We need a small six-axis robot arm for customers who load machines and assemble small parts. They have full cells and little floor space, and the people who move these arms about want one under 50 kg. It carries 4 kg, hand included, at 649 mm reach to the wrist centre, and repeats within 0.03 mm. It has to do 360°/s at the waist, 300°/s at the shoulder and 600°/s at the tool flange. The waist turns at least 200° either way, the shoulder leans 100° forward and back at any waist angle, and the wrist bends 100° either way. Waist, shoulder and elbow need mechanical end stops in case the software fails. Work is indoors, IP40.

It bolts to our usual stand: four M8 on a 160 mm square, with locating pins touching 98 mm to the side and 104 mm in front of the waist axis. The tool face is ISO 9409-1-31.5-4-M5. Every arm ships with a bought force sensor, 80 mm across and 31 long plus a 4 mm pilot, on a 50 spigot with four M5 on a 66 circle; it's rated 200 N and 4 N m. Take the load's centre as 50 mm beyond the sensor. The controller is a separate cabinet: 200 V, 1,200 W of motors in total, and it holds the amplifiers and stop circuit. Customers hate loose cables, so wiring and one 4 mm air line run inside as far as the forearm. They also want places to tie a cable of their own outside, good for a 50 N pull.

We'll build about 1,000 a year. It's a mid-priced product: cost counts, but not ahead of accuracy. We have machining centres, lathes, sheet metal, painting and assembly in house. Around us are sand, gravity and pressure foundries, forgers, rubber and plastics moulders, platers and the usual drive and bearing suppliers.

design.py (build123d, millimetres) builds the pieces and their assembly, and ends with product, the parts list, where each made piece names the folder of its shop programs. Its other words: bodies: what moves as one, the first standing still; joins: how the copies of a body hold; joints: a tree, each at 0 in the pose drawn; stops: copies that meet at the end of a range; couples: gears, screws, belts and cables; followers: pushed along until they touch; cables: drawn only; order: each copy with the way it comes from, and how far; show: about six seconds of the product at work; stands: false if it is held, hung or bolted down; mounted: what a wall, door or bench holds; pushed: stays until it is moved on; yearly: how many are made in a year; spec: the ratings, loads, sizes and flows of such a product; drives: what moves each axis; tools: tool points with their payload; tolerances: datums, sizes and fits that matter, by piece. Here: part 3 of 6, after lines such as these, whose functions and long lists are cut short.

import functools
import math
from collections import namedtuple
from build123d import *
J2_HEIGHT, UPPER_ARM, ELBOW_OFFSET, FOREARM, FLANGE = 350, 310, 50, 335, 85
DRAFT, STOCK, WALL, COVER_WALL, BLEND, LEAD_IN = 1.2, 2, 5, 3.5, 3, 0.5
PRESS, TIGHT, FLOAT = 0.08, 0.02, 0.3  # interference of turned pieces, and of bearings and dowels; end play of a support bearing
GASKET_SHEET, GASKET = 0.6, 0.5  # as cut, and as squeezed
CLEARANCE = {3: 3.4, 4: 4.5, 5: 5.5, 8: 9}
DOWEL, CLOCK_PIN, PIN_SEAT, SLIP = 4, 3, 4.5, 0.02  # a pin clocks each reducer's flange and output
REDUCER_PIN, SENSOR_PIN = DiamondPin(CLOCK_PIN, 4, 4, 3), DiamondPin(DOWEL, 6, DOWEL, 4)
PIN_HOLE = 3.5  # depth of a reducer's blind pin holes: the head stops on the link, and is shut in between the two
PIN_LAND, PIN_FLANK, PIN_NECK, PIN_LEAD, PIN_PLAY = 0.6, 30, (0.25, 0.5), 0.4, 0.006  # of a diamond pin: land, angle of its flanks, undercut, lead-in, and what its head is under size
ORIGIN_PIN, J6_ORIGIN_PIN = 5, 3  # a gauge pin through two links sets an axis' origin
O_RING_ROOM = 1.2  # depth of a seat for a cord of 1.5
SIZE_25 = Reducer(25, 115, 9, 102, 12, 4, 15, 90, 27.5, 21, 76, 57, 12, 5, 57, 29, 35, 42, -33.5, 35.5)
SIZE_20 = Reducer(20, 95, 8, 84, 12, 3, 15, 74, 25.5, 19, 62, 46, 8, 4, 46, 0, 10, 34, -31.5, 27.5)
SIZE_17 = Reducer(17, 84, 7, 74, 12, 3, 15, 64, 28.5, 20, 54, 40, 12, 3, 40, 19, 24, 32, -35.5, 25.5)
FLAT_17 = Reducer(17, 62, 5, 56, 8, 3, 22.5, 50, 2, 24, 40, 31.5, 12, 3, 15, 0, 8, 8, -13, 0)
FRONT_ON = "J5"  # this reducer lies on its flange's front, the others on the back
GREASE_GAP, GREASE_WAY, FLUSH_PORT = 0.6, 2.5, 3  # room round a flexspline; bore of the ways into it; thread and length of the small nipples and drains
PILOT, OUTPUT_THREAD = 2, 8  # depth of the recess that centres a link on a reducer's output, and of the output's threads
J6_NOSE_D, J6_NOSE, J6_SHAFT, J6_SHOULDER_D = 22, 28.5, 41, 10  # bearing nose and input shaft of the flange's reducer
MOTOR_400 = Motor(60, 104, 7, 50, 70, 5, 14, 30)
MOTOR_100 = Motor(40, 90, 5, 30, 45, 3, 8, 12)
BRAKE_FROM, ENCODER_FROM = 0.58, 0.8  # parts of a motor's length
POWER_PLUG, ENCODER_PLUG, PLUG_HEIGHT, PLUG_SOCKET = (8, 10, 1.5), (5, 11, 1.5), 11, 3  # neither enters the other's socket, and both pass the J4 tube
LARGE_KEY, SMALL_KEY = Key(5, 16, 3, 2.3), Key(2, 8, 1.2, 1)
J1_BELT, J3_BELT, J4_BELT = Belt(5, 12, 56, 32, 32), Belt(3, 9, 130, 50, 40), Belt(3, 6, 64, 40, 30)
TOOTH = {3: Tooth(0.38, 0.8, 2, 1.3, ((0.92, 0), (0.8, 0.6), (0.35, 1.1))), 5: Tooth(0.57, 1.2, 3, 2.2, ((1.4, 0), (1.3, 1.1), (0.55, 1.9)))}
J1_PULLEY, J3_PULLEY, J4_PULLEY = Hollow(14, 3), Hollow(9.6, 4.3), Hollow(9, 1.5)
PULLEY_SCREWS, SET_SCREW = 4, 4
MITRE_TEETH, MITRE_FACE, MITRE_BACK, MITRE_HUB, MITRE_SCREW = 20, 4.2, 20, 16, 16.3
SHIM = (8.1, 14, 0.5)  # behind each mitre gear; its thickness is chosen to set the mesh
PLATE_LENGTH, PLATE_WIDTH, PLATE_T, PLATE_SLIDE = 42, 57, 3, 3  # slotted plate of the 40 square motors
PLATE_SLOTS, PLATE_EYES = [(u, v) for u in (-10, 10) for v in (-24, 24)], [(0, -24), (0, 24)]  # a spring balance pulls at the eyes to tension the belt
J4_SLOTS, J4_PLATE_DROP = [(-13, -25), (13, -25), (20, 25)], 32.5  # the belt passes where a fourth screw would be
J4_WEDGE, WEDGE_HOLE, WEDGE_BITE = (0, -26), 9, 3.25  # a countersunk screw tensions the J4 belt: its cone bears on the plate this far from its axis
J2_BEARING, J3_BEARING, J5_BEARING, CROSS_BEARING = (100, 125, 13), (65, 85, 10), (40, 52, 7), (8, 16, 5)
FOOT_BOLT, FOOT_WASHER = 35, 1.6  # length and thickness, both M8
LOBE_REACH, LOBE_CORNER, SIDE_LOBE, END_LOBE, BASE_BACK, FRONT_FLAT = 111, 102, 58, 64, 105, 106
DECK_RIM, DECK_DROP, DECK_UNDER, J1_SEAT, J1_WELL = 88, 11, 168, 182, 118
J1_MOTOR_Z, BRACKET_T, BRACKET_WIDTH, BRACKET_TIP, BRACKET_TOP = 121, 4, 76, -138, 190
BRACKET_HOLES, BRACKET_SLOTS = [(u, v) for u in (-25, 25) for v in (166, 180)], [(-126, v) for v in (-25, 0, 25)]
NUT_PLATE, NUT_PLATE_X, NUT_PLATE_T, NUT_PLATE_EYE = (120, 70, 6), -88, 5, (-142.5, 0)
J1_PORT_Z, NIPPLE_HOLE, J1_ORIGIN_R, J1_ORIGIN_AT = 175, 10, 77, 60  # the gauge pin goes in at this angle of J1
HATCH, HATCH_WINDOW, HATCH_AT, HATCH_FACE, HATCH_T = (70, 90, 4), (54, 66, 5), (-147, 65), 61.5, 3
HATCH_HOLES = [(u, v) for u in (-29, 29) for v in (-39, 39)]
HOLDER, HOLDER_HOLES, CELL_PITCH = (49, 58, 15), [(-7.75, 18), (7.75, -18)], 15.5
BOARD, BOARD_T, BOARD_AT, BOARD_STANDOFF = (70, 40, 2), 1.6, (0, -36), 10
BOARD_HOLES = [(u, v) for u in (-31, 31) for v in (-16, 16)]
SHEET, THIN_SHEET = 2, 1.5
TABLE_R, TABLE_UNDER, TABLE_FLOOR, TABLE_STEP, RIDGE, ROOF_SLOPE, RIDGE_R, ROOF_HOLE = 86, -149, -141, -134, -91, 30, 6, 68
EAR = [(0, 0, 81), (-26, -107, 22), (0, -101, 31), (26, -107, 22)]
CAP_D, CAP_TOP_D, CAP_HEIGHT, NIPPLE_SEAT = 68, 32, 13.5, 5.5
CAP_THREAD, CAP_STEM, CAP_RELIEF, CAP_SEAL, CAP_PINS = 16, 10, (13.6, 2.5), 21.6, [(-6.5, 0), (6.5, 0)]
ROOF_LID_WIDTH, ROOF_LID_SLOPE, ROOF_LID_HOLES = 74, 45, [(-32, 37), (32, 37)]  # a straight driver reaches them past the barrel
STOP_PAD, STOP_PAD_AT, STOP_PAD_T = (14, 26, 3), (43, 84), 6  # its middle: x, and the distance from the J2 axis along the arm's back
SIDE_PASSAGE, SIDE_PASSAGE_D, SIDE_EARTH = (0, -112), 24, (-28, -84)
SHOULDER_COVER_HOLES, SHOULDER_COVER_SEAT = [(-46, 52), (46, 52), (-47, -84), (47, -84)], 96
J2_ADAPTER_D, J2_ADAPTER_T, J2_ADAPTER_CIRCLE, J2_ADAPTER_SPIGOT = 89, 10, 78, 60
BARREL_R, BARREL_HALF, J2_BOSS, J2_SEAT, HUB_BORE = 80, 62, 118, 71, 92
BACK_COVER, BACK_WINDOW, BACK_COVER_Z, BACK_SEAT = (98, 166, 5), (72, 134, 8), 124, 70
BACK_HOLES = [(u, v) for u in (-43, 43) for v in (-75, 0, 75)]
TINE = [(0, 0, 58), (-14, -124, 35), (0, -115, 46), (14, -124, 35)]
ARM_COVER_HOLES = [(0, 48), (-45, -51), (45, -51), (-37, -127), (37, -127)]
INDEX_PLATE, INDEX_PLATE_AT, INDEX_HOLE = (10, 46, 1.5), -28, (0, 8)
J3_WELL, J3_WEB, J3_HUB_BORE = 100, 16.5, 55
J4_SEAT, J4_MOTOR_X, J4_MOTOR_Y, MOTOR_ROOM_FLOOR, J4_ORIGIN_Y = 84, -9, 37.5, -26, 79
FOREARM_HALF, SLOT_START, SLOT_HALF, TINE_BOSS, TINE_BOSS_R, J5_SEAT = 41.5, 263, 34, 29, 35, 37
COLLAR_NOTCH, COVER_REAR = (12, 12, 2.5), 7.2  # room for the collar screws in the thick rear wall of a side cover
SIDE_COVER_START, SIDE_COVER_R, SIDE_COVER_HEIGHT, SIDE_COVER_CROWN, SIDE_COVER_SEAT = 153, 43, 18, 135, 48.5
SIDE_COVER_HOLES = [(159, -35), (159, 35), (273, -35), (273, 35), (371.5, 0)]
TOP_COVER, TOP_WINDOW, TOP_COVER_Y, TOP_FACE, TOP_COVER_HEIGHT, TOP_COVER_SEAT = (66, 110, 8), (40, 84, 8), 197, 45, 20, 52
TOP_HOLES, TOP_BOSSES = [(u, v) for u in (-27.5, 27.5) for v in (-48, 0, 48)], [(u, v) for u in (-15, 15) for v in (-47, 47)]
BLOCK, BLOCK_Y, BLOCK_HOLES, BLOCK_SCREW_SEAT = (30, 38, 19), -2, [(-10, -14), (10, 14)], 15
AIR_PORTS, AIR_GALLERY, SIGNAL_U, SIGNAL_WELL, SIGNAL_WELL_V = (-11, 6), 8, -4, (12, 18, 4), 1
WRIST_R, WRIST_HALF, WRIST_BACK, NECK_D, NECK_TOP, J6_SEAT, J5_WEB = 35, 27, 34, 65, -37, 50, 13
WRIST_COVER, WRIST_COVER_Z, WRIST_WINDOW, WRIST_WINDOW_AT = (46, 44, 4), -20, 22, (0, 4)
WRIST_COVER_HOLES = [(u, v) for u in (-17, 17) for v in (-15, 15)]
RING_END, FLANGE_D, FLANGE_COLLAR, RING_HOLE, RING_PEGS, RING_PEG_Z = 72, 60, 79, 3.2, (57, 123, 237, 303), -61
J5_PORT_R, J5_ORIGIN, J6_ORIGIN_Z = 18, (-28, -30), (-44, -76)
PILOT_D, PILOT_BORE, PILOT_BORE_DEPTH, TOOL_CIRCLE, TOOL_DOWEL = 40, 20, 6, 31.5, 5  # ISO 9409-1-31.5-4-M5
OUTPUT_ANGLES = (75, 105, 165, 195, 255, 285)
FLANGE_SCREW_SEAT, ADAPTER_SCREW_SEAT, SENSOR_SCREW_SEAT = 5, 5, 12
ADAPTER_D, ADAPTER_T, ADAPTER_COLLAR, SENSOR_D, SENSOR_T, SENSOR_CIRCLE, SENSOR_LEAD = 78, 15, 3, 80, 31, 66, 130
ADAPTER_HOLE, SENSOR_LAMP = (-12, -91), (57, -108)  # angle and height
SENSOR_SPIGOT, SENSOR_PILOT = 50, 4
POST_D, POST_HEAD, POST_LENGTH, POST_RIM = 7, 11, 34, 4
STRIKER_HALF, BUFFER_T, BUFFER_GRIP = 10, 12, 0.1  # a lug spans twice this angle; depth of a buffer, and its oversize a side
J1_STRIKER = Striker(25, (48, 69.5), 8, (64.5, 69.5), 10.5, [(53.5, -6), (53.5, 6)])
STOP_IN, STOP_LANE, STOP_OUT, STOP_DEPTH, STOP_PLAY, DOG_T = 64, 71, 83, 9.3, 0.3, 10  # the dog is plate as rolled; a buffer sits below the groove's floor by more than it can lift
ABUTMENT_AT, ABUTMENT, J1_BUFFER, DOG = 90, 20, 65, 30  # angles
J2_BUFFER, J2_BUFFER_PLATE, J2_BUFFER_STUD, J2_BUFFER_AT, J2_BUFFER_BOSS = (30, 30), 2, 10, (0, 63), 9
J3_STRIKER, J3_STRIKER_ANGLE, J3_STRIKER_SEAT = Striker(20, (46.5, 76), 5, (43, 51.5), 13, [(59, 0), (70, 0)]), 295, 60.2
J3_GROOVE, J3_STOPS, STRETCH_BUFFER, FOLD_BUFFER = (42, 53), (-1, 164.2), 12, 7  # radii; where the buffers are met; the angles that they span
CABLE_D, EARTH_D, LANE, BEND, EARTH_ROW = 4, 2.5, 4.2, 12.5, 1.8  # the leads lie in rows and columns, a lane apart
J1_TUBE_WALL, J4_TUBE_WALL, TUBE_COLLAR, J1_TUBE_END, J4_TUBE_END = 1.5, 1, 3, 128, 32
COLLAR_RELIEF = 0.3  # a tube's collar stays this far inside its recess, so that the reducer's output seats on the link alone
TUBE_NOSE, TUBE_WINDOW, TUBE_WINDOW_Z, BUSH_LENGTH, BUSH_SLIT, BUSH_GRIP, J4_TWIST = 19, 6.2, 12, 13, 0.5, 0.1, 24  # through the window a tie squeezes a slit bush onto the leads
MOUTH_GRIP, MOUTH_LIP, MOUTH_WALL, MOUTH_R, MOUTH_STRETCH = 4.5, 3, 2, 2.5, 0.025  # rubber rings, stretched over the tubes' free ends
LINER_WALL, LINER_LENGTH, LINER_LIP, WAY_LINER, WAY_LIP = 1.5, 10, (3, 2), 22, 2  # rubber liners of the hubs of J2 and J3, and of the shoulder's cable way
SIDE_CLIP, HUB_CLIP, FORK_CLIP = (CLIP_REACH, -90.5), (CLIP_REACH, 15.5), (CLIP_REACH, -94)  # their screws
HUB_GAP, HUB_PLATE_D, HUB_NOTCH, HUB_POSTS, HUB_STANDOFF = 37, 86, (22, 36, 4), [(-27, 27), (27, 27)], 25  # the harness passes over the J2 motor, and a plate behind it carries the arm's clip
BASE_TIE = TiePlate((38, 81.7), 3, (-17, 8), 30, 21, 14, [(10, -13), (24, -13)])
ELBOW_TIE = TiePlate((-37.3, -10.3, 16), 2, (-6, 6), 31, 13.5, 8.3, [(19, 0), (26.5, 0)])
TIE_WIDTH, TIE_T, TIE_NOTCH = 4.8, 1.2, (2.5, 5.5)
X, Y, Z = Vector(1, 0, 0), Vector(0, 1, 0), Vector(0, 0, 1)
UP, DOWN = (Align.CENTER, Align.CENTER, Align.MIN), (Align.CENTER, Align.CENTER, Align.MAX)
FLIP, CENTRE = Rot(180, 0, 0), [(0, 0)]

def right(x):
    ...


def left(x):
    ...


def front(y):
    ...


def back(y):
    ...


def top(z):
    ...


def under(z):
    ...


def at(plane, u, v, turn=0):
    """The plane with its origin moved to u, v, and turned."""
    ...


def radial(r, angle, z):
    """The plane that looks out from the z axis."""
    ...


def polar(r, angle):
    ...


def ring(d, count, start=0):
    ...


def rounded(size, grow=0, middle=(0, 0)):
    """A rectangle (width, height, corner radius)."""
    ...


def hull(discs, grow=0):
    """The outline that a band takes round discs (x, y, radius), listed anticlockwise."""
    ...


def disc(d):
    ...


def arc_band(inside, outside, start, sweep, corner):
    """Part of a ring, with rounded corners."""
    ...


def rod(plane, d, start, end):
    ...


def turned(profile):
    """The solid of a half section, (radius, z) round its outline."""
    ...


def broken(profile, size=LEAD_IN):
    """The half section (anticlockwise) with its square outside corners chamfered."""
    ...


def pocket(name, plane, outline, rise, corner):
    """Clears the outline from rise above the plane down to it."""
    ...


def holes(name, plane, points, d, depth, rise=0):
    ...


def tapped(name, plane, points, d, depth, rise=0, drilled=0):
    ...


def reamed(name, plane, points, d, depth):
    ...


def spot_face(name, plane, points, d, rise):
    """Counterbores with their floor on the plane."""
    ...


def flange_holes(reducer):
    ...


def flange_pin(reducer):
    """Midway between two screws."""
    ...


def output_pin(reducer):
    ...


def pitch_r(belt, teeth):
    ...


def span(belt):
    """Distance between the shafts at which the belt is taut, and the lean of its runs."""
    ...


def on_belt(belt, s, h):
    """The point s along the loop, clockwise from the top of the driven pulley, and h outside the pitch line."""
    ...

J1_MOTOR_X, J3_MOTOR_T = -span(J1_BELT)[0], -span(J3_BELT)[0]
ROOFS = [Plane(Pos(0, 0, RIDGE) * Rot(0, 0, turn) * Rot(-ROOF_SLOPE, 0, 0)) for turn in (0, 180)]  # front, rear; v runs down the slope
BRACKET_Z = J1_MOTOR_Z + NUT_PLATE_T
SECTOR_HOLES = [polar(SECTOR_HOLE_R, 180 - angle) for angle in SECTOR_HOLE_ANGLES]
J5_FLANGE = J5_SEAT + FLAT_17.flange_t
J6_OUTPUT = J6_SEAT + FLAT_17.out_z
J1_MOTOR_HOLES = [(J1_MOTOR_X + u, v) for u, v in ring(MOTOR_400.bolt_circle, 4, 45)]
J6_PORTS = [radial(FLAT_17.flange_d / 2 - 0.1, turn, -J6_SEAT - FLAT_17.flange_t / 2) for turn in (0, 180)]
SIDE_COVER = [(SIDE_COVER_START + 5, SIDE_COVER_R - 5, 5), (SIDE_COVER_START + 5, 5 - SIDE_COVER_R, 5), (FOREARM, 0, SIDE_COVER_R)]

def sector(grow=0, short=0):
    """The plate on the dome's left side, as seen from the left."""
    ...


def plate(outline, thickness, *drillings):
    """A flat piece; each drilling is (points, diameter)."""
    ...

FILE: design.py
def make_battery_cover():
    with BuildPart() as cover:
        add(plate(rounded(HATCH), HATCH_T, (HATCH_HOLES, CLEARANCE[3])))
        tapped("holder screws", under(0), HOLDER_HOLES, 3, HATCH_T + 1.5)
    return cover.part


def make_j1_bracket():
    """In the base's frame. Its foot points into the connector box, where the screws that hold the belt's tension are reached."""
    x, z, t = -BASE_BACK, BRACKET_Z, BRACKET_T
    with BuildPart() as bracket:
        with BuildSketch(Plane.XZ) as side:
            Polygon((BRACKET_TIP, z), (x, z), (x, BRACKET_TOP), (x - t, BRACKET_TOP), (x - t, z + t), (BRACKET_TIP, z + t), align=None)
            fillet(side.vertices().sort_by_distance((x - t, z + t, 0))[0], t)
            fillet(side.vertices().sort_by_distance((x, z, 0))[0], 2 * t)
        extrude(amount=BRACKET_WIDTH / 2, both=True)
        with BuildSketch(top(z)):
            with Locations(*BRACKET_SLOTS):
                SlotCenterToCenter(PLATE_SLIDE, CLEARANCE[5])
        extrude(amount=t, mode=Mode.SUBTRACT)
        with BuildSketch(left(BASE_BACK)):
            with Locations(*BRACKET_HOLES):
                Circle(CLEARANCE[5] / 2)
            with Locations((0, J1_PORT_Z)):
                Circle(NIPPLE_HOLE / 2)
        extrude(amount=t, mode=Mode.SUBTRACT)
    return bracket.part


def make_j1_nut_plate():  # carries the motor and slides under the bracket; a spring balance pulls at the eye in its tail
    with BuildPart() as nut_plate:
        add(plate(rounded(NUT_PLATE, middle=(NUT_PLATE_X, 0)), NUT_PLATE_T, ([(J1_MOTOR_X, 0)], MOTOR_400.pilot_d + 0.2)))
        tapped("motor and clamp screws", top(NUT_PLATE_T), J1_MOTOR_HOLES + BRACKET_SLOTS, 5, NUT_PLATE_T + 2)
        holes("eye", top(NUT_PLATE_T), [NUT_PLATE_EYE], 4.2, NUT_PLATE_T + 1)
    return nut_plate.part


def make_roof_lid():  # closes the hole through which the J1 screws go in
    """In the shoulder's frame."""
    eaves = [ROOFS[0].from_local_coords((0, ROOF_LID_SLOPE, h)) for h in (0, THIN_SHEET)]
    peak = RIDGE + THIN_SHEET / math.cos(math.radians(ROOF_SLOPE))
    with BuildPart() as roof_lid:
        with BuildSketch(Plane.YZ) as side:
            Polygon((0, RIDGE), *[(p.Y, p.Z) for p in eaves], (0, peak), *[(-p.Y, p.Z) for p in eaves[::-1]], align=None)
            fillet(side.vertices().sort_by_distance((0, RIDGE, 0))[0], RIDGE_R)
            fillet(side.vertices().sort_by(Axis.Y)[-1], RIDGE_R + THIN_SHEET)
        extrude(amount=ROOF_LID_WIDTH / 2, both=True)
        with BuildSketch(*ROOFS):
            with Locations(*ROOF_LID_HOLES):
                Circle(CLEARANCE[3] / 2)
        extrude(amount=THIN_SHEET, mode=Mode.SUBTRACT)
    return roof_lid.part


def make_back_cover():
    return plate(rounded(BACK_COVER), SHEET, (BACK_HOLES, CLEARANCE[4]))


def make_index_plate():
    return plate(rounded(INDEX_PLATE), THIN_SHEET, ([INDEX_HOLE], CLEARANCE[3]))


def make_elbow_plate():
    return plate(sector(short=10), THIN_SHEET, (SECTOR_HOLES, CLEARANCE[3]))


def make_wrist_cover():
    return plate(rounded(WRIST_COVER), THIN_SHEET, (WRIST_COVER_HOLES, CLEARANCE[3]))


def make_motor_plate():
    with BuildPart() as motor_plate:
        with BuildSketch():
            RectangleRounded(PLATE_LENGTH, PLATE_WIDTH, 3)
            Circle(MOTOR_100.pilot_d / 2 + 0.1, mode=Mode.SUBTRACT)
            with Locations(*PLATE_SLOTS):
                SlotCenterToCenter(PLATE_SLIDE, CLEARANCE[3], mode=Mode.SUBTRACT)
            with Locations(*PLATE_EYES):
                Circle(CLEARANCE[3] / 2, mode=Mode.SUBTRACT)
        extrude(amount=PLATE_T)
        tapped("motor screws", under(0), ring(MOTOR_100.bolt_circle, 4, 45), 3, PLATE_T + 1.5)
    return motor_plate.part


def make_j4_motor_plate():  # its screws lie above and below the motor, clear of the harness
    with BuildPart() as motor_plate:
        with BuildSketch():
            with Locations((0, -J4_PLATE_DROP)):
                RectangleRounded(PLATE_LENGTH, J4_PLATE_DROP + PLATE_LENGTH / 2, 3, align=(Align.CENTER, Align.MIN))
            with Locations((J4_SLOTS[2][0], PLATE_LENGTH / 2)):
                RectangleRounded(10, 20, 4)
            Circle(MOTOR_100.pilot_d / 2 + 0.1, mode=Mode.SUBTRACT)
            with Locations(*J4_SLOTS):
                SlotCenterToCenter(PLATE_SLIDE, CLEARANCE[3], rotation=90, mode=Mode.SUBTRACT)
            with Locations((J4_WEDGE[0], J4_WEDGE[1] - WEDGE_BITE + WEDGE_HOLE / 2)):
                Circle(WEDGE_HOLE / 2, mode=Mode.SUBTRACT)
        extrude(amount=PLATE_T)
        tapped("motor screws", under(0), ring(MOTOR_100.bolt_circle, 4, 45), 3, PLATE_T + 1.5)
    return motor_plate.part


def make_hub_plate():  # turns with the arm, level with the side plate
    with BuildPart() as hub_plate:
        add(plate(disc(HUB_PLATE_D) - rounded(HUB_NOTCH, middle=(0, HUB_PLATE_D / 2)), PLATE_T, (HUB_POSTS, CLEARANCE[4])))
        tapped("clip screw", top(PLATE_T), [HUB_CLIP], 4, PLATE_T + 1.5)
    return hub_plate.part


def bundle_half(count):
    """Half the width of so many leads side by side."""
    return ((count - 1) * LANE + CABLE_D) / 2


def tie_notches(size):
    """Their middles across the leg."""
    return [s * (bundle_half(size.rows) + TIE_NOTCH[0] / 2) for s in (-1, 1)]


def tie_plate(size):
    """The foot lies on z = 0 along x; the bundle runs along z, against the outside of the leg."""
    t, (low, high) = THIN_SHEET, size.edges
    with BuildPart() as angle:
        with BuildSketch(back(high)) as side:
            Polygon((0, 0), (size.foot, 0), (size.foot, t), (t, t), (t, size.leg), (0, size.leg), align=None)
            fillet(side.vertices().sort_by_distance((t, t, 0))[0], t)
            fillet(side.vertices().sort_by_distance((0, 0, 0))[0], 2 * t)
        extrude(amount=high - low)
        with BuildSketch(right(0)):
            with Locations(*[(y, size.notch) for y in tie_notches(size)]):
                Rectangle(*TIE_NOTCH)
        extrude(amount=t, mode=Mode.SUBTRACT)
        add([rod(at(top(0), *p), CLEARANCE[3], 0, t) for p in size.screws], mode=Mode.SUBTRACT)
    return angle.part


def make_base_tie_plate():
    return tie_plate(BASE_TIE)


def make_elbow_tie_plate():
    return tie_plate(ELBOW_TIE)


def make_stop_dog():  # slides in grease in the deck's groove, and the turntable keeps it there
    return plate(arc_band(STOP_IN + STOP_PLAY, STOP_OUT - STOP_PLAY, -DOG / 2, DOG, 0.5), DOG_T)


def make_stop_pad():  # 90 Shore A; the arm's back meets it just past the end of J2
    return plate(rounded(STOP_PAD), STOP_PAD_T)


def gasket(outline, opening, points, d):
    """A band with an eye round each screw."""
    with BuildSketch() as window:
        add(opening)
        with Locations(*points):
            Circle(8.5 if d > 4 else 5, mode=Mode.SUBTRACT)
    return plate(outline - window.sketch, GASKET_SHEET, (points, d))


def make_shoulder_gasket():
    return gasket(hull(EAR, -0.7), hull(EAR, -5), SHOULDER_COVER_HOLES, CLEARANCE[4])


def make_arm_gasket():
    return gasket(hull(TINE, -0.5), hull(TINE, -4.5), ARM_COVER_HOLES, CLEARANCE[4])


def make_back_gasket():
    return gasket(rounded(BACK_COVER), rounded(BACK_WINDOW), BACK_HOLES, CLEARANCE[4])


def make_forearm_gasket():
    opening = hull([(SIDE_COVER_START + COVER_REAR + 5, SIDE_COVER_R - 9, 5), (SIDE_COVER_START + COVER_REAR + 5, 9 - SIDE_COVER_R, 5), (FOREARM, 0, SIDE_COVER_R - 4)])
    return gasket(hull(SIDE_COVER), opening, SIDE_COVER_HOLES, CLEARANCE[3])


def make_top_gasket():
    return gasket(rounded(TOP_COVER), rounded(TOP_WINDOW), TOP_HOLES, CLEARANCE[3])


def make_wrist_gasket():
    return plate(rounded(WRIST_COVER), GASKET_SHEET, (WRIST_COVER_HOLES, CLEARANCE[3]), ([WRIST_WINDOW_AT], WRIST_WINDOW))


def make_battery_board():
    return plate(rounded(BOARD), BOARD_T, (BOARD_HOLES, 3.2))


# ==== Turned pieces: each has its half section, anticlockwise
def tube_radii(reducer, wall):
    return reducer.bore / 2 - 0.5 - wall, reducer.bore / 2 - 0.5


def tube_section(reducer, wall, length):
    """The collar stands clear of the reducer's output, z = 0; the nose reaches through the link's web."""
    (inside, outside), collar = tube_radii(reducer, wall), reducer.shaft_d / 2 + 4
    return broken([(inside, -length), (outside, -length), (outside, COLLAR_RELIEF), (collar, COLLAR_RELIEF), (collar, TUBE_COLLAR), (outside, TUBE_COLLAR), (outside, TUBE_NOSE), (inside, TUBE_NOSE)], 0.3)


J1_TUBE, J4_TUBE = tube_radii(SIZE_25, J1_TUBE_WALL), tube_radii(SIZE_17, J4_TUBE_WALL)
J1_TUBE_LENGTH, J4_TUBE_LENGTH = J1_SEAT + SIZE_25.out_z - J1_TUBE_END, J4_SEAT + SIZE_17.out_z - J4_TUBE_END
J1_TUBE_SECTION, J4_TUBE_SECTION = tube_section(SIZE_25, J1_TUBE_WALL, J1_TUBE_LENGTH), tube_section(SIZE_17, J4_TUBE_WALL, J4_TUBE_LENGTH)


def guide_tube(section, outside):
    with BuildPart() as tube:
        add(turned(section))
        pocket("window for the tie", left(0), rounded((2 * outside + 10, TUBE_WINDOW, 3), middle=(0, TUBE_WINDOW_Z)), outside + 0.5, 3)
    return tube.part


def make_j1_guide_tube():
    return guide_tube(J1_TUBE_SECTION, J1_TUBE[1])


def make_j4_guide_tube():
    return guide_tube(J4_TUBE_SECTION, J4_TUBE[1])


CAP_SECTION = broken([(0, -CAP_STEM), (CAP_THREAD / 2, -CAP_STEM), (CAP_THREAD / 2, 0), (CAP_D / 2, 0), (CAP_D / 2, 2.5),
                      (CAP_TOP_D / 2, CAP_HEIGHT), (9, CAP_HEIGHT), (9, NIPPLE_SEAT), (0, NIPPLE_SEAT)])


def make_shoulder_cap():  # screwed into the ear, on an O-ring
    with BuildPart() as cap:
        add(turned(CAP_SECTION))
        add(FLIP * sleeve(CAP_RELIEF[0], CAP_THREAD + 1, CAP_RELIEF[1]), mode=Mode.SUBTRACT)
        tapped("grease nipple", top(NIPPLE_SEAT), CENTRE, 6, 8, drilled=NIPPLE_SEAT + CAP_STEM + 1)
        holes("holes for a pin spanner", top(NIPPLE_SEAT), CAP_PINS, 3, 3.5)
    return cap.part


J2_ADAPTER_SECTION = broken([(11, 2.5 + O_RING_ROOM), (MOTOR_400.pilot_d / 2, 2.5 + O_RING_ROOM), (MOTOR_400.pilot_d / 2, 0), (J2_ADAPTER_D / 2, 0), (J2_ADAPTER_D / 2, J2_ADAPTER_T),
                             (J2_ADAPTER_SPIGOT / 2 - 0.01, J2_ADAPTER_T), (J2_ADAPTER_SPIGOT / 2 - 0.01, J2_ADAPTER_T + 2), (11, J2_ADAPTER_T + 2)])


def make_j2_adapter():  # the motor's flange lies on z = 0
    with BuildPart() as adapter:
        add(turned(J2_ADAPTER_SECTION))
        holes("adapter screws", under(0), ring(J2_ADAPTER_CIRCLE, 4), CLEARANCE[4], J2_ADAPTER_T + 1)
        tapped("motor screws", under(0), ring(MOTOR_400.bolt_circle, 4, 45), 5, J2_ADAPTER_T + 2)
    return adapter.part


GROOVE_RUN, GROOVE_FLARE = 2.5, 0.4


def groove_centre(belt, teeth):
    tooth = TOOTH[belt.pitch]
    return pitch_r(belt, teeth) - tooth.land - tooth.groove_depth + tooth.groove_width / 2


def grooves(belt, teeth):
    """The grooves of a pulley, the first on x."""
    r = TOOTH[belt.pitch].groove_width / 2
    groove = hull([(0, 0, r), (GROOVE_RUN, 0, r + GROOVE_FLARE)])
    with BuildSketch() as slots:
        with PolarLocations(groove_centre(belt, teeth), teeth):
            add(groove)
    return slots.sketch


def pulley_section(reducer, belt, size):
    rim, half, pilot, inside = pitch_r(belt, belt.driven) - TOOTH[belt.pitch].land, size.width / 2, reducer.input_d / 2 + 0.01, reducer.input_circle / 2 - 3.25
    return broken([(inside, -half), (rim, -half), (rim, half), (pilot, half), (pilot, half - size.recess), (inside, half - size.recess)], 0.3)


def hollow_pulley(reducer, belt, size):
    """Sits on a reducer's input flange, which comes from +z; the motor's pulley has the flanges."""
    with BuildPart() as pulley:
        add(turned(pulley_section(reducer, belt, size)))
        extrude(grooves(belt, belt.driven), amount=size.width, both=True, mode=Mode.SUBTRACT)
        holes("pulley screws", top(size.width / 2 - size.recess), ring(reducer.input_circle, PULLEY_SCREWS), 3.2, size.width - size.recess + 0.5)
    return pulley.part


def make_j1_pulley():
    return hollow_pulley(SIZE_25, J1_BELT, J1_PULLEY)


def make_j3_pulley():
    return hollow_pulley(SIZE_20, J3_BELT, J3_PULLEY)


def make_j4_pulley():
    return hollow_pulley(SIZE_17, J4_BELT, J4_PULLEY)


JOURNAL = WRIST_HALF - J5_BEARING[2]  # the trunnion and the cross shaft have z out of the left side, from the wrist centre
# The small bearings' outer rings slide in their seats, either side of a shoulder that leaves them 0.1 of end play; a spacer parts the inner rings
CROSS_BEARINGS, CROSS_SEAT, CROSS_PLAY = (JOURNAL + 2, J5_FLANGE - CROSS_BEARING[2]), CROSS_BEARING[1] + 0.01, 0.1
CROSS_SHOULDER = (CROSS_BEARINGS[0] + CROSS_BEARING[2], CROSS_BEARINGS[1] - CROSS_PLAY)
TRUNNION_SECTION = broken([(CROSS_SEAT / 2, JOURNAL), (J5_BEARING[0] / 2 - 0.005, JOURNAL), (J5_BEARING[0] / 2 - 0.005, WRIST_HALF + FLOAT),
                           (J5_BEARING[0] / 2 + 2, WRIST_HALF + FLOAT), (J5_BEARING[0] / 2 + 2, TINE_BOSS), (FLAT_17.body_d / 2 - 0.01, TINE_BOSS), (FLAT_17.body_d / 2 - 0.01, J5_SEAT),
                           (FLAT_17.flange_d / 2, J5_SEAT), (FLAT_17.flange_d / 2, J5_FLANGE), (CROSS_SEAT / 2, J5_FLANGE), (CROSS_SEAT / 2, CROSS_SHOULDER[1]), (7, CROSS_SHOULDER[1]),
                           (7, CROSS_SHOULDER[0]), (CROSS_SEAT / 2, CROSS_SHOULDER[0])], 0.4)


def make_trunnion():
    with BuildPart() as trunnion:
        add(turned(TRUNNION_SECTION))
        holes("flange screws", top(J5_FLANGE), flange_holes(FLAT_17), CLEARANCE[3], FLAT_17.flange_t + 0.5)
    return trunnion.part


CROSS_FROM, CROSS_TO, SPACER, SPACER_D, MITRE_SEAT = J6_SEAT - J6_SHAFT, J5_FLANGE - FLAT_17.input_z, 3, 10.4, MITRE_BACK + SHIM[2]
CROSS_SECTION = broken([(0, CROSS_FROM), (4, CROSS_FROM), (4, MITRE_SEAT), (SPACER_D / 2, MITRE_SEAT), (SPACER_D / 2, CROSS_BEARINGS[0]), (4.002, CROSS_BEARINGS[0]), (4.002, J5_FLANGE),  # bearing seats k5
                        (4, J5_FLANGE + SPACER), (4, CROSS_TO), (0, CROSS_TO)])


def key_outline(key):
    with BuildSketch() as outline:
        SlotOverall(key.length, key.width)
    return outline.sketch


def key_seat(key, d, end):
    """The floor of the keyseat near the end of a shaft that runs along z."""
    return Plane((d / 2 - key.in_shaft, 0, end - key.length / 2 - 1), x_dir=Z, z_dir=X)


CROSS_KEY, MITRE_KEY = key_seat(SMALL_KEY, CROSS_BEARING[0], CROSS_TO), key_seat(SMALL_KEY, CROSS_BEARING[0], MITRE_BACK - 0.5)


def make_cross_shaft():
    with BuildPart() as shaft:
        add(turned(CROSS_SECTION))
        for seat in (MITRE_KEY, CROSS_KEY):
            pocket("keyseat", seat, key_outline(SMALL_KEY), SMALL_KEY.in_shaft + 0.2, SMALL_KEY.width / 2)
    return shaft.part


RING_SECTION = broken([(FLAT_17.body_d / 2 + 1, -RING_END), (NECK_D / 2, -RING_END), (NECK_D / 2, -J6_SEAT), ((FLAT_17.flange_d - PRESS) / 2, -J6_SEAT),
                       ((FLAT_17.flange_d - PRESS) / 2, 2 - RING_END), (FLAT_17.body_d / 2 + 1, 2 - RING_END)], 0.3)


def make_wrist_ring():
    with BuildPart() as wrist_ring:
        add(turned(RING_SECTION))
        for port in J6_PORTS:
            holes("way to nipple and drain", port.offset(1.6), CENTRE, RING_HOLE, 2)
        for angle in RING_PEGS:
            holes("holes for the puller", radial(NECK_D / 2, angle, RING_PEG_Z), CENTRE, RING_HOLE, 2)
    return wrist_ring.part


FLANGE_SECTION = broken([(0, PILOT_BORE_DEPTH - FLANGE), (PILOT_BORE / 2, PILOT_BORE_DEPTH - FLANGE), (PILOT_BORE / 2, -FLANGE), (PILOT_D / 2 - 0.01, -FLANGE), (PILOT_D / 2 - 0.01, -FLANGE_COLLAR),
                         (FLANGE_D / 2, -FLANGE_COLLAR), (FLANGE_D / 2, 1.5 - J6_OUTPUT), (FLAT_17.out_d / 2 + 0.01, 1.5 - J6_OUTPUT), (FLAT_17.out_d / 2 + 0.01, -J6_OUTPUT), (0, -J6_OUTPUT)], 0.4)
J6_OUTPUT_HOLES, TOOL_HOLES, TOOL_DOWEL_HOLE = [polar(FLAT_17.out_circle / 2, angle) for angle in OUTPUT_ANGLES], ring(TOOL_CIRCLE, 4, 45), ring(TOOL_CIRCLE, 1)


def make_tool_flange():  # ISO 9409-1-31.5-4-M5
    with BuildPart() as flange:
        add(turned(FLANGE_SECTION))
        seat = under(-J6_OUTPUT - FLANGE_SCREW_SEAT)
        spot_face("screw seats", seat, J6_OUTPUT_HOLES, 6, FLANGE - J6_OUTPUT - FLANGE_SCREW_SEAT)
        holes("J6 output screws", seat, J6_OUTPUT_HOLES, CLEARANCE[3], FLANGE_SCREW_SEAT + 0.5)
        tapped("tool screws", under(-FLANGE), TOOL_HOLES, 5, 8)
        reamed("tool dowel", under(-FLANGE), TOOL_DOWEL_HOLE, TOOL_DOWEL, 7)
        reamed("J6 output pin", under(PILOT_BORE_DEPTH - FLANGE), [output_pin(FLAT_17)], CLOCK_PIN - TIGHT, FLANGE - PILOT_BORE_DEPTH - J6_OUTPUT + 0.5)
        reamed("J6 origin", radial(FLANGE_D / 2, 90, J6_ORIGIN_Z[1]), CENTRE, J6_ORIGIN_PIN, 6)  # in line with the neck's, a straight edge lies on both pins
    return flange.part


SENSOR_FACE = FLANGE - ADAPTER_COLLAR + ADAPTER_T
SENSOR_END, SENSOR_DOWEL = SENSOR_FACE + SENSOR_T + SENSOR_PILOT, ring(SENSOR_CIRCLE, 1, 45)
ADAPTER_SECTION = broken([(8, -SENSOR_FACE - PILOT), (SENSOR_SPIGOT / 2 - 0.01, -SENSOR_FACE - PILOT), (SENSOR_SPIGOT / 2 - 0.01, -SENSOR_FACE), (ADAPTER_D / 2, -SENSOR_FACE),
                          (ADAPTER_D / 2, ADAPTER_COLLAR - FLANGE), (PILOT_D / 2 + 0.01, ADAPTER_COLLAR - FLANGE), (PILOT_D / 2 + 0.01, -FLANGE), (8, -FLANGE)])


def make_sensor_adapter():
    with BuildPart() as adapter:
        add(turned(ADAPTER_SECTION))
        seat = under(-FLANGE - ADAPTER_SCREW_SEAT)
        spot_face("screw seats", seat, TOOL_HOLES, 10, SENSOR_FACE + PILOT - FLANGE - ADAPTER_SCREW_SEAT)
        holes("flange screws", seat, TOOL_HOLES, CLEARANCE[5], ADAPTER_SCREW_SEAT + 0.5)
        reamed("dowel", under(-SENSOR_FACE - PILOT), TOOL_DOWEL_HOLE, TOOL_DOWEL + SLIP, SENSOR_FACE + PILOT - FLANGE + 0.5)
        reamed("sensor dowel", under(-SENSOR_FACE), SENSOR_DOWEL, DOWEL - TIGHT, SENSOR_PIN.shank)
        tapped("sensor screws", under(-SENSOR_FACE), ring(SENSOR_CIRCLE, 4), 5, ADAPTER_T + 2)
        tapped("accessory hole", radial(ADAPTER_D / 2, *ADAPTER_HOLE), CENTRE, 3, 5)
    return adapter.part


POST_SECTION = [(CLEARANCE[4] / 2, 0), (POST_D / 2, 0), (POST_D / 2, POST_LENGTH - 4), (POST_HEAD / 2, POST_LENGTH - 2), (POST_HEAD / 2, POST_LENGTH + POST_RIM - LEAD_IN),
                (POST_HEAD / 2 - LEAD_IN, POST_LENGTH + POST_RIM), (3.75, POST_LENGTH + POST_RIM), (3.75, POST_LENGTH), (CLEARANCE[4] / 2, POST_LENGTH)]


def make_cable_post():
    return turned(POST_SECTION)


# ==== Moulded in rubber
def liner(bore_d, length=LINER_LENGTH, reach=LINER_LIP[0]):
    """Shields the harness from a bore and its edge. Its lip lies on the bore's end, z = 0."""
    outside, inside, thick = bore_d / 2 + 0.1, bore_d / 2 - LINER_WALL, LINER_LIP[1]
    with BuildPart() as bush:
        add(turned([(inside, -length), (outside - LEAD_IN, -length), (outside, 1 - length), (outside, 0), (bore_d / 2 + reach, 0), (bore_d / 2 + reach, thick), (inside, thick)]))
        fillet(bush.faces().sort_by(Axis.Z)[-1].inner_wires()[0].edges(), MOUTH_R)
    return bush.part


def make_j2_hub_liner():
    return liner(HUB_BORE)


def make_j3_hub_liner():
    return liner(J3_HUB_BORE)


def make_cable_way_liner():
    return liner(SIDE_PASSAGE_D, WAY_LINER, WAY_LIP)


def mouth_ring(inside, outside):
    """Pushed over a guide tube's free end, z = 0, it gives the tube a rounded mouth."""
    grip, rim = round(outside * (1 - MOUTH_STRETCH), 2), outside + MOUTH_WALL
    with BuildPart() as mouth:
        add(turned([(inside, 0), (grip, 0), (grip, LEAD_IN - MOUTH_GRIP), (grip + LEAD_IN, -MOUTH_GRIP), (rim, -MOUTH_GRIP), (rim, MOUTH_LIP), (inside, MOUTH_LIP)]))
        fillet(mouth.faces().sort_by(Axis.Z)[-1].inner_wires()[0].edges(), MOUTH_R)
    return mouth.part


def make_j1_mouth_ring():
    return mouth_ring(*J1_TUBE)


def make_j4_mouth_ring():
    return mouth_ring(*J4_TUBE)


def bundle(across, along):
    """The corner leads of a bundle of so many across x and along y, as discs."""
    return [(u * (across - 1) * LANE / 2, v * (along - 1) * LANE / 2, CABLE_D / 2) for u, v in ((1, 1), (-1, 1), (-1, -1), (1, -1))]


def grip_bush(inside, leads):
    """Opened at its slit, laid round the leads and pushed into a guide tube's nose. The mouth at z = 0 looks down the tube."""
    r = inside + BUSH_GRIP
    with BuildPart() as bush:
        add(turned([(0, -BUSH_LENGTH), (r, -BUSH_LENGTH), (r, -1), (r - 0.3, 0), (0, 0)]))
        extrude(hull(leads), amount=BUSH_LENGTH, dir=-Z, mode=Mode.SUBTRACT)
        fillet(bush.faces().sort_by(Axis.Z)[-1].inner_wires()[0].edges(), 0.8)
        Box(BUSH_SLIT, 2 * r, BUSH_LENGTH, align=(Align.CENTER, Align.MIN, Align.MAX), mode=Mode.SUBTRACT)
    return bush.part


def make_j1_bush():  # takes the earth wire too
    return grip_bush(J1_TUBE[0], [(EARTH_ROW * LANE, 0, EARTH_D / 2), *bundle(3, 4)])


def make_j4_bush():
    return grip_bush(J4_TUBE[0], bundle(2, 3))


def buffer(inside, outside, sweep, corner):
    """Urethane rubber of 95 Shore A, pushed into the end of a groove. Its top is z = 0, and it starts on x."""
    with BuildPart() as block:
        extrude(arc_band(inside - BUFFER_GRIP, outside + BUFFER_GRIP, 0, sweep, corner), amount=BUFFER_T, dir=-Z)
    return block.part


def make_j1_buffer():
    return buffer(STOP_LANE, STOP_OUT, J1_BUFFER, 4)


def make_j3_stretch_buffer():
    return buffer(*J3_GROOVE, STRETCH_BUFFER, 2.5)

def make_j3_fold_buffer():  # short, so that it holds the forearm off the upper arm
    return buffer(*J3_GROOVE, FOLD_BUFFER, 2.5)


# ==== Milled from bar
def make_service_block():
    width, length, height = BLOCK
    with BuildPart() as block:
        Box(width, length, height, align=UP)
        spot_face("screw seats", top(BLOCK_SCREW_SEAT), BLOCK_HOLES, 6, height - BLOCK_SCREW_SEAT)
        holes("block screws", top(BLOCK_SCREW_SEAT), BLOCK_HOLES, CLEARANCE[3], BLOCK_SCREW_SEAT + 0.5)
        pocket("signal cable well", under(14), rounded(SIGNAL_WELL, middle=(SIGNAL_U, -SIGNAL_WELL_V)), 14, 4)
        tapped("air inlet", under(0), [(AIR_GALLERY, -AIR_PORTS[0])], 5, 6.5)
        tapped("signal socket", front(length / 2), [(-SIGNAL_U, height / 2)], 12, 10)
        holes("air gallery", back(-length / 2), [(AIR_GALLERY, height / 2)], 3, length / 2 + AIR_PORTS[1] + 1)
        tapped("gallery plug", back(-length / 2), [(AIR_GALLERY, height / 2)], 5, 6.5)
        tapped("air outlets", right(width / 2), [(v, height / 2) for v in AIR_PORTS], 5, 8)
    return block.part


def striker(size):
    """x runs out from the joint's axis. The foot is let in flush, below z = 0, and the lug has radial flanks."""
    start, end = min(size.foot[0], size.lug[0]), size.foot[1]
    with Locations((start, 0, -size.foot_t)):
        Box(end - start, size.width, size.foot_t + size.height, align=(Align.MIN, Align.CENTER, Align.MIN))
    beside = size.lug[0] - 15 if size.lug[1] == end else size.lug[1] + 15
    pocket("foot", top(0), rounded((30, size.width + 12, 5), middle=(beside, 0)), size.height, 5)
    for s in (1, -1):
        pocket("flank", at(top(0), 0, 0, s * STRIKER_HALF), rounded((26, 12, 5), middle=(sum(size.lug) / 2, s * 6)), size.height, 5)


def make_j1_striker():
    with BuildPart() as block:
        striker(J1_STRIKER)
        holes("striker screws", top(0), J1_STRIKER.screws, CLEARANCE[5], J1_STRIKER.foot_t + 0.5)
    return block.part


def make_j3_striker():
    with BuildPart() as block:
        striker(J3_STRIKER)
        tapped("striker screws", top(0), J3_STRIKER.screws, 5, J3_STRIKER.foot_t + 2)
        pocket("relief over the rim of the bearing seat", under(0.5), rounded((12, J3_STRIKER.width + 12, 5), middle=(J3_STRIKER.foot[0] - 6, 0)), J3_STRIKER.foot_t + 0.5, 5)
    return block.part


# ==== Bought: fasteners
HEADS = {"ISO4762": {3: (5.5, 3, 2.5), 4: (7, 4, 3), 5: (8.5, 5, 4), 6: (10, 6, 5), 8: (13, 8, 6)}, "ISO7380": {3: (5.7, 1.65, 2), 4: (7.6, 2.2, 2.5), 5: (9.5, 2.75, 3)}}
WASHERS = {3: (3.2, 7, 0.5), 4: (4.3, 9, 0.8), 5: (5.3, 10, 1), 8: (8.4, 16, FOOT_WASHER)}
SUNK_HEAD = 2.24  # of a countersunk screw, in diameters


def hexagon(across_flats):
    with BuildSketch() as outline:
        RegularPolygon(across_flats / 2, 6, major_radius=False)
    return outline.sketch


@functools.cache
def standard(name):
    """A screw, washer, nut, standoff, dowel or O-ring by its name."""
    kind, size = name.split()
    d, *rest = [float(n) for n in size.lstrip("M").split("x")]
    length, r = rest[0] if rest else 0, d / 2
    with BuildPart() as part:
        if kind in HEADS:
            head, high, key = HEADS[kind][d]
            crown = [(head / 2, 0.9 * high), (0.45 * head, high)] if kind == "ISO4762" else [(head / 2, 0.15 * high), (0.455 * head, 0.4 * high), (0.36 * head, 0.72 * high), (0.22 * head, high)]
            add(turned([(0, -length), (0.77 * r, -length), (r, 0.24 * r - length), (r, 0), (head / 2, 0), *crown, (0, high)]))
            extrude(Pos(0, 0, high) * hexagon(key), amount=-0.55 * high, mode=Mode.SUBTRACT)
        elif kind == "ISO10642":
            add(turned([(0, -length), (0.77 * r, -length), (r, 0.24 * r - length), (r, r - SUNK_HEAD * r), (SUNK_HEAD * r, 0), (0, 0)]))
            extrude(hexagon(2.5), amount=-1.5, mode=Mode.SUBTRACT)
        elif kind == "ISO4026":
            add(turned([(0, -length), (0.77 * r, -length), (r, 0.24 * r - length), (r, 0), (0, 0)]))
            extrude(hexagon(r), amount=-min(1.95, 0.4 * length), mode=Mode.SUBTRACT)
        elif kind == "ORING":
            Torus((d + length) / 2, length / 2)
        elif kind == "ISO2338":
            add(turned(broken([(0, 0), (r, 0), (r, length), (0, length)], 0.4)))
        else:
            hole, outline, high = {"ISO7089": lambda: (WASHERS[d][0], disc(WASHERS[d][1]), WASHERS[d][2]), "ISO4032": lambda: (d, hexagon(7), 3.2),
                                   "ISO4035": lambda: (d, hexagon(18), 6), "STANDOFF": lambda: (d, disc(4.2), length)}[kind]()
            add(plate(outline, high, ([(0, 0)], hole)))
    return part.part


@functools.cache
def diamond_pin(size):
    """The round shank is pressed in. The head is relieved to two lands on y, so it has room along x, toward the pilot."""
    r, land, (deep, wide), length = size.d / 2, (size.head_d - PIN_PLAY) / 2, PIN_NECK, size.shank + size.head
    waist = PIN_LAND / 2 + land * math.tan(math.radians(PIN_FLANK))
    undercut = [(r, size.shank - wide), (r - deep, size.shank - wide + deep), (r - deep, size.shank)]
    with BuildPart() as pin:
        add(turned([(0, 0), (r - PIN_LEAD, 0), (r, PIN_LEAD), *undercut, (land, size.shank), (land, length - PIN_LEAD), (land - PIN_LEAD, length), (0, length)]))
        with BuildSketch(top(size.shank)):
            with PolarLocations(0, 2):
                Polygon((waist, 0), (PIN_LAND / 2, -land), (size.head_d, -land), (size.head_d, land), (PIN_LAND / 2, land), align=None)
        extrude(amount=size.head, dir=Z, mode=Mode.SUBTRACT)
    return pin.part


def parallel_key(key):
    return plate(key_outline(key), key.width)


def make_hub_standoff():
    with BuildPart() as standoff:
        extrude(hexagon(7), amount=HUB_STANDOFF)
        add(rod(top(0), 4, -7, 0))
        tap_holes(top(HUB_STANDOFF), CENTRE, 4, 8)
    return standoff.part


def make_j2_buffer_plate():
    return turned([(0, -J2_BUFFER_STUD), (3.2, -J2_BUFFER_STUD), (4, 0.8 - J2_BUFFER_STUD), (4, 0), (J2_BUFFER[0] / 2, 0), (J2_BUFFER[0] / 2, J2_BUFFER_PLATE), (0, J2_BUFFER_PLATE)])


def make_j2_buffer_rubber():
    with BuildPart() as rubber:
        add(rod(top(0), J2_BUFFER[0], J2_BUFFER_PLATE, J2_BUFFER[1]))
        fillet(rubber.edges().sort_by(Axis.Z)[-1], 2)
    return rubber.part


# ==== Bought: strain wave reducers, with z = 0 on the flange's back and the output up
def spline_r(reducer):
    return reducer.size * 2.54 / 2


def race(reducer):
    """Radius, height and half diagonal of the ring of crossed rollers."""
    beyond, below = (0.3, 9.5) if reducer is FLAT_17 else (1.2, 10)
    return reducer.out_d / 2 + beyond, reducer.out_z - below, 2.2 + 0.04 * reducer.size


def cam_z(reducer):
    """The wave generator's two faces."""
    return (2, 7) if reducer is FLAT_17 else (6 - reducer.depth, 14 - reducer.depth)


def tap_holes(plane, points, d, depth):
    add([at(plane, *p).location * Solid.make_cylinder(d / 2, depth, top(-depth)) for p in points], mode=Mode.SUBTRACT)


def ports(joint):
    """The mouths of a reducer's grease ways, in its own frame."""
    return [Plane(REDUCER_AT[joint].inverse() * port) for port in PORT_AT[joint]]


def reducer_housing(joint, rear=None):
    """Circular spline, flange and outer race in one. rear: the section of another back cover, from the bore outward."""
    reducer = REDUCERS[joint]
    (r, z, a), lip, end = race(reducer), reducer.out_d / 2 + 2.5, reducer.out_z - 3
    crown, ledge = (reducer.body_d / 2, z - a - 0.4) if reducer is FLAT_17 else (reducer.bolt_circle / 2 - 4.25, z - a - 1.6)
    neck, room, floor = rear[0][0] if rear else reducer.input_d / 2 + 0.05, spline_r(reducer) + GREASE_GAP, cam_z(reducer)[0] - GREASE_GAP
    with BuildPart() as housing:
        add(turned([*(rear or [(neck, -reducer.depth)]), (reducer.body_d / 2 - LEAD_IN, -reducer.depth), (reducer.body_d / 2, LEAD_IN - reducer.depth), (reducer.body_d / 2, 0), (reducer.flange_d / 2, 0),
                    (reducer.flange_d / 2, reducer.flange_t), (crown, reducer.flange_t), (crown, end - LEAD_IN), (crown - LEAD_IN, end), (lip, end), (lip, end - 3), (r + 0.3, end - 3),
                    (r + 0.3, z + a - 0.3), (r + a, z), (r + 0.3, z - a + 0.3), (r + 0.3, ledge), (room, ledge), (room, floor), (neck, floor)]))
        tap_holes(top(reducer.flange_t), flange_holes(reducer), CLEARANCE[reducer.bolt], reducer.flange_t)
        tap_holes(top(reducer.flange_t if joint == FRONT_ON else PIN_HOLE), [flange_pin(reducer)], REDUCER_PIN.head_d + SLIP, PIN_HOLE)
        for mouth in ports(joint):
            behind = mouth.z_dir.Z < -0.5
            corner = Vector(mouth.origin.X, mouth.origin.Y, floor + 2 if behind else mouth.origin.Z)
            add(rod(Plane(corner, z_dir=(corner.X, corner.Y, 0)), GREASE_WAY, -math.hypot(corner.X, corner.Y), 0 if behind else 1), mode=Mode.SUBTRACT)
            if joint in TAPPED_PORTS:
                add(rod(mouth, FLUSH_PORT, mouth.origin.Z - corner.Z - 1.5 if behind else -4, 1), mode=Mode.SUBTRACT)
    return housing.part


def reducer_rollers(reducer):
    r, z, a = race(reducer)
    return turned([(r - a + 0.04, z), (r, z - a + 0.04), (r + a - 0.04, z), (r, z + a - 0.04)])


def reducer_seal(reducer):
    inside, end = reducer.out_d / 2, reducer.out_z - 3
    return turned([(inside + 0.02, end - 2.5), (inside + 0.9, end - 1), (inside + 1.7, end - 1), (inside + 1.7, end - 3), (inside + 2.5, end - 3), (inside + 2.5, end), (inside + 0.6, end)])


def reducer_output(reducer, start=0):
    """Inner race, with the flexspline hanging from it."""
    (r, z, a), cup, inside = race(reducer), spline_r(reducer), reducer.shaft_d / 2 + 0.05 if reducer.bore else 0
    with BuildPart() as output:
        add(turned([(inside, z - a - 2), (cup - 0.7, z - a - 2), (cup - 0.7, cam_z(reducer)[0] + 0.4), (cup, cam_z(reducer)[0] + 0.4), (cup, z - a - 1), (r - 0.3, z - a - 1), (r - 0.3, z - a + 0.3), (r - a, z),
                    (r - 0.3, z + a - 0.3), (reducer.out_d / 2, z + a), (reducer.out_d / 2, reducer.out_z - LEAD_IN), (reducer.out_d / 2 - LEAD_IN, reducer.out_z), (inside, reducer.out_z)]))
        tap_holes(top(reducer.out_z), ring(reducer.out_circle, reducer.out_bolts, start), reducer.out_bolt, OUTPUT_THREAD)
        tap_holes(top(reducer.out_z), [output_pin(reducer)], REDUCER_PIN.head_d + SLIP, PIN_HOLE)
    return output.part


def cam_holes(reducer):
    """Grease passes the wave generator here."""
    z0, z1 = cam_z(reducer)
    tap_holes(top(z1), ring(2 * spline_r(reducer) - 6.5, 4, 45), 3, z1 - z0)


def hollow_input(reducer):
    """Wave generator on its hollow shaft."""
    (z0, z1), cam, inside = cam_z(reducer), spline_r(reducer) - 0.75, reducer.bore / 2
    with BuildPart() as shaft:
        add(turned([(inside, reducer.input_z), (reducer.input_d / 2, reducer.input_z), (reducer.input_d / 2, z0), (cam, z0), (cam, z1), (reducer.shaft_d / 2, z1), (reducer.shaft_d / 2, reducer.out_z - 1), (inside, reducer.out_z - 1)]))
        tap_holes(under(reducer.input_z), ring(reducer.input_circle, PULLEY_SCREWS), 3, 6.5)
        cam_holes(reducer)
    return shaft.part


J3_HUB_T = 5.5


def make_j3_reducer_housing():
    return reducer_housing("J3", [(SIZE_20.shaft_d / 2 + 0.05, -SIZE_20.depth)])


def make_j3_wave_generator():
    """No cable passes it, so it has a thin shaft with one small seal, and a flange for the pulley."""
    (z0, z1), cam, r, hub = cam_z(SIZE_20), spline_r(SIZE_20) - 0.75, SIZE_20.shaft_d / 2, SIZE_20.input_z
    with BuildPart() as shaft:
        add(turned([(0, hub), (SIZE_20.input_d / 2, hub), (SIZE_20.input_d / 2, hub + J3_HUB_T), (r, hub + J3_HUB_T), (r, z0), (cam, z0), (cam, z1), (0, z1)]))
        tap_holes(under(hub), ring(SIZE_20.input_circle, PULLEY_SCREWS), 3, J3_HUB_T)
        cam_holes(SIZE_20)
    return shaft.part


J2_MOTOR_Z = -SIZE_25.depth - J2_ADAPTER_T  # of the motor's flange, in the reducer's frame
J2_HUB_END = J2_MOTOR_Z + MOTOR_400.shaft + 3


J2_RECESS = PILOT + O_RING_ROOM - SIZE_25.depth  # floor of the recess for the adapter
OUTPUT_GROOVE = (45.2, 41)


def make_j2_flexspline():
    with BuildPart() as output:
        add(reducer_output(SIZE_25))
        with BuildSketch(top(SIZE_25.out_z)):  # groove of the O-ring
            Circle(OUTPUT_GROOVE[0] / 2)
            Circle(OUTPUT_GROOVE[1] / 2, mode=Mode.SUBTRACT)
        extrude(amount=-O_RING_ROOM, mode=Mode.SUBTRACT)
    return output.part


def make_j2_reducer_housing():
    with BuildPart() as housing:
        add(reducer_housing("J2", [(13.05, J2_RECESS), (J2_ADAPTER_SPIGOT / 2, J2_RECESS), (J2_ADAPTER_SPIGOT / 2, -SIZE_25.depth)]))
        tap_holes(under(-SIZE_25.depth), ring(J2_ADAPTER_CIRCLE, 4), 4, 8)
    return housing.part


def make_j2_wave_generator():
    """Keyed to the motor's shaft and drawn against its end."""
    (z0, z1), cam, inside = cam_z(SIZE_25), spline_r(SIZE_25) - 0.75, MOTOR_400.shaft_d / 2
    with BuildPart() as hub:
        add(turned([(inside, z0 - 3.5), (13, z0 - 3.5), (13, z0), (cam, z0), (cam, z1), (13, z1), (13, J2_HUB_END), (2.75, J2_HUB_END), (2.75, J2_HUB_END - 3), (inside, J2_HUB_END - 3)]))
        with Locations((inside - 1, 0, J2_HUB_END - 3)):
            Box(2 * (1 + LARGE_KEY.in_hub), LARGE_KEY.width, 25, align=DOWN, mode=Mode.SUBTRACT)
        cam_holes(SIZE_25)
    return hub.part


def make_j6_reducer_housing():
    return reducer_housing("J6", [(J6_SHOULDER_D / 2 + 0.05, -J6_NOSE), (J6_NOSE_D / 2, -J6_NOSE), (J6_NOSE_D / 2, -FLAT_17.depth)])


def solid_input(length):
    """Wave generator on a plain shaft."""
    (z0, z1), cam, r = cam_z(FLAT_17), spline_r(FLAT_17) - 0.75, FLAT_17.input_d / 2
    with BuildPart() as shaft:
        add(turned([(0, -length), (r - LEAD_IN, -length), (r, LEAD_IN - length), (r, z0), (cam, z0), (cam, z1), (0, z1)]))
        cam_holes(FLAT_17)
    return shaft.part


J5_KEY = FLIP * key_seat(SMALL_KEY, FLAT_17.input_d, -FLAT_17.input_z).location


def make_j5_wave_generator():
    with BuildPart() as shaft:
        add(solid_input(-FLAT_17.input_z))
        add(J5_KEY * parallel_key(SMALL_KEY), mode=Mode.SUBTRACT)
    return shaft.part


def make_j6_wave_generator():
    with BuildPart() as shaft:
        add(solid_input(J6_SHAFT))
        add(rod(top(0), J6_SHOULDER_D, MITRE_SEAT - J6_SEAT, cam_z(FLAT_17)[0]))  # the mitre gear's shim lies on this shoulder
        add(Pos(0, 0, -J6_SEAT) * MITRE_KEY.location * parallel_key(SMALL_KEY), mode=Mode.SUBTRACT)
    return shaft.part


# ==== Bought: servo motors, with z = 0 on the flange
def motor_outline(motor, relieved):
    """Behind the flange the corners are relieved for the screws."""
    with BuildSketch() as outline:
        RectangleRounded(motor.square, motor.square, 4)
        for u, v in ring(motor.bolt_circle, 4, 45) * relieved:
            with Locations((u + math.copysign(5, u), v + math.copysign(5, v))):
                RectangleRounded(11 + 1.7 * motor.bolt, 11 + 1.7 * motor.bolt, motor.bolt, mode=Mode.SUBTRACT)
    return outline.sketch


def motor_stator(motor):
    end = BRAKE_FROM * motor.length
    with BuildPart() as stator:
        extrude(motor_outline(motor, False), amount=-motor.flange_t)
        extrude(motor_outline(motor, True), amount=-end)
        Cylinder(motor.pilot_d / 2, 2.5, align=UP)
        add([rod(top(0), motor.shaft_d + 0.1, -end, 3), rod(top(0), motor.square / 2 + 0.6, 3.9 - end, -motor.flange_t - 2.9)], mode=Mode.SUBTRACT)
        tap_holes(top(0), ring(motor.bolt_circle, 4, 45), CLEARANCE[motor.bolt], motor.flange_t)
    return stator.part


def plug_seats(motor):
    """Power and encoder plugs stand side by side on the brake's flat, which looks along y."""
    return [Plane((u, motor.square / 2 - PLUG_HEIGHT, -(BRAKE_FROM + ENCODER_FROM) / 2 * motor.length), x_dir=X, z_dir=Y).location for u in (-5.5, 5.5)]


def motor_brake(motor):
    with BuildPart() as brake:
        extrude(Pos(0, 0, -BRAKE_FROM * motor.length) * motor_outline(motor, True), amount=(BRAKE_FROM - ENCODER_FROM) * motor.length)
        split(bisect_by=front(motor.square / 2 - PLUG_HEIGHT + PLUG_SOCKET), keep=Keep.BOTTOM)
        add([seat * plate(rounded(size, -0.02), PLUG_SOCKET) for seat, size in zip(plug_seats(motor), (POWER_PLUG, ENCODER_PLUG))], mode=Mode.SUBTRACT)
        add(rod(top(0), motor.shaft_d + 0.1, -motor.length, 0), mode=Mode.SUBTRACT)
    return brake.part


def motor_encoder(motor):
    r, start = motor.square / 2 - 2, -ENCODER_FROM * motor.length
    return turned([(0, -motor.length), (r - 2, -motor.length), (r, 2 - motor.length), (r, start), (motor.shaft_d / 2 + 0.05, start), (motor.shaft_d / 2 + 0.05, start - 9), (0, start - 9)])


def motor_rotor(motor):
    r, magnets, start, end = motor.shaft_d / 2, motor.square / 4, 4 - BRAKE_FROM * motor.length, -ENCODER_FROM * motor.length - 8
    with BuildPart() as rotor:
        add(turned([(0, end), (r, end), (r, start), (magnets, start), (magnets, -motor.flange_t - 3), (r, -motor.flange_t - 3), (r, motor.shaft - LEAD_IN), (r - LEAD_IN, motor.shaft), (0, motor.shaft)]))
        add(motor_key_seat(motor) * parallel_key(key_of(motor)), mode=Mode.SUBTRACT)
        if motor is MOTOR_400:
            tap_holes(top(motor.shaft), CENTRE, 5, 11)
    return rotor.part


def key_of(motor):
    return LARGE_KEY if motor is MOTOR_400 else SMALL_KEY


def motor_key_seat(motor):
    return key_seat(key_of(motor), motor.shaft_d, motor.shaft).location


def motor_plug(size):
    with BuildPart() as plug:
        extrude(rounded(size), amount=PLUG_HEIGHT)
        with Locations((-size[0] / 2, 0, PLUG_HEIGHT - 4)):
            Box(3, 4, 4, align=UP)  # latch
    return plug.part


# ==== Bought: belts, pulleys, gears and bearings
def belt_loop(belt):
    tooth, (c, _) = TOOTH[belt.pitch], span(belt)
    flanks = [(-w, depth) for w, depth in tooth.flank] + list(tooth.flank[::-1])
    with BuildPart() as loop:
        with BuildSketch():
            add(hull([(0, 0, pitch_r(belt, belt.driven)), (c, 0, pitch_r(belt, belt.driver))], tooth.back))
            with BuildLine():
                Polyline([on_belt(belt, (k + 0.5) * belt.pitch + w, 0.02 - tooth.land - depth) for k in range(belt.teeth) for w, depth in flanks], close=True)
            make_face(mode=Mode.SUBTRACT)
        extrude(amount=belt.width / 2, both=True)
    return loop.part


def keyed_pulley(belt, motor, flanged=True):
    """Middle of the belt at z = 0. The keyway is on x; the set screw goes in opposite, from a groove. A belt slides on over the end of a pulley without flanges."""
    rim, half, key = pitch_r(belt, belt.driver) - TOOTH[belt.pitch].land, belt.width / 2 + 0.5, key_of(motor)
    with BuildPart() as pulley:
        extrude(disc(2 * rim) - grooves(belt, belt.driver), amount=half if flanged else half + 1, both=True)
        if flanged:
            add([rod(side(0), 2 * rim + 3.6, half, half + 1) for side in (top, under)])
        if motor is MOTOR_400:
            add(rod(under(0), 30, half, half + 10))
        with Locations((motor.shaft_d / 2 - 1, 0)):
            Box(2 * (1 + key.in_hub), key.width, 40, mode=Mode.SUBTRACT)
        add(rod(top(0), motor.shaft_d, -20, 20), mode=Mode.SUBTRACT)
        add(rod(set_screw_seat(motor), 3, -SET_SCREW - 0.5, 30), mode=Mode.SUBTRACT)
    return pulley.part


def set_screw_seat(motor):
    """The top of a pulley's set screw, whose tip bears on the shaft behind the key."""
    return at(left(motor.shaft_d / 2 + SET_SCREW), 0, -12 if motor is MOTOR_400 else 0)
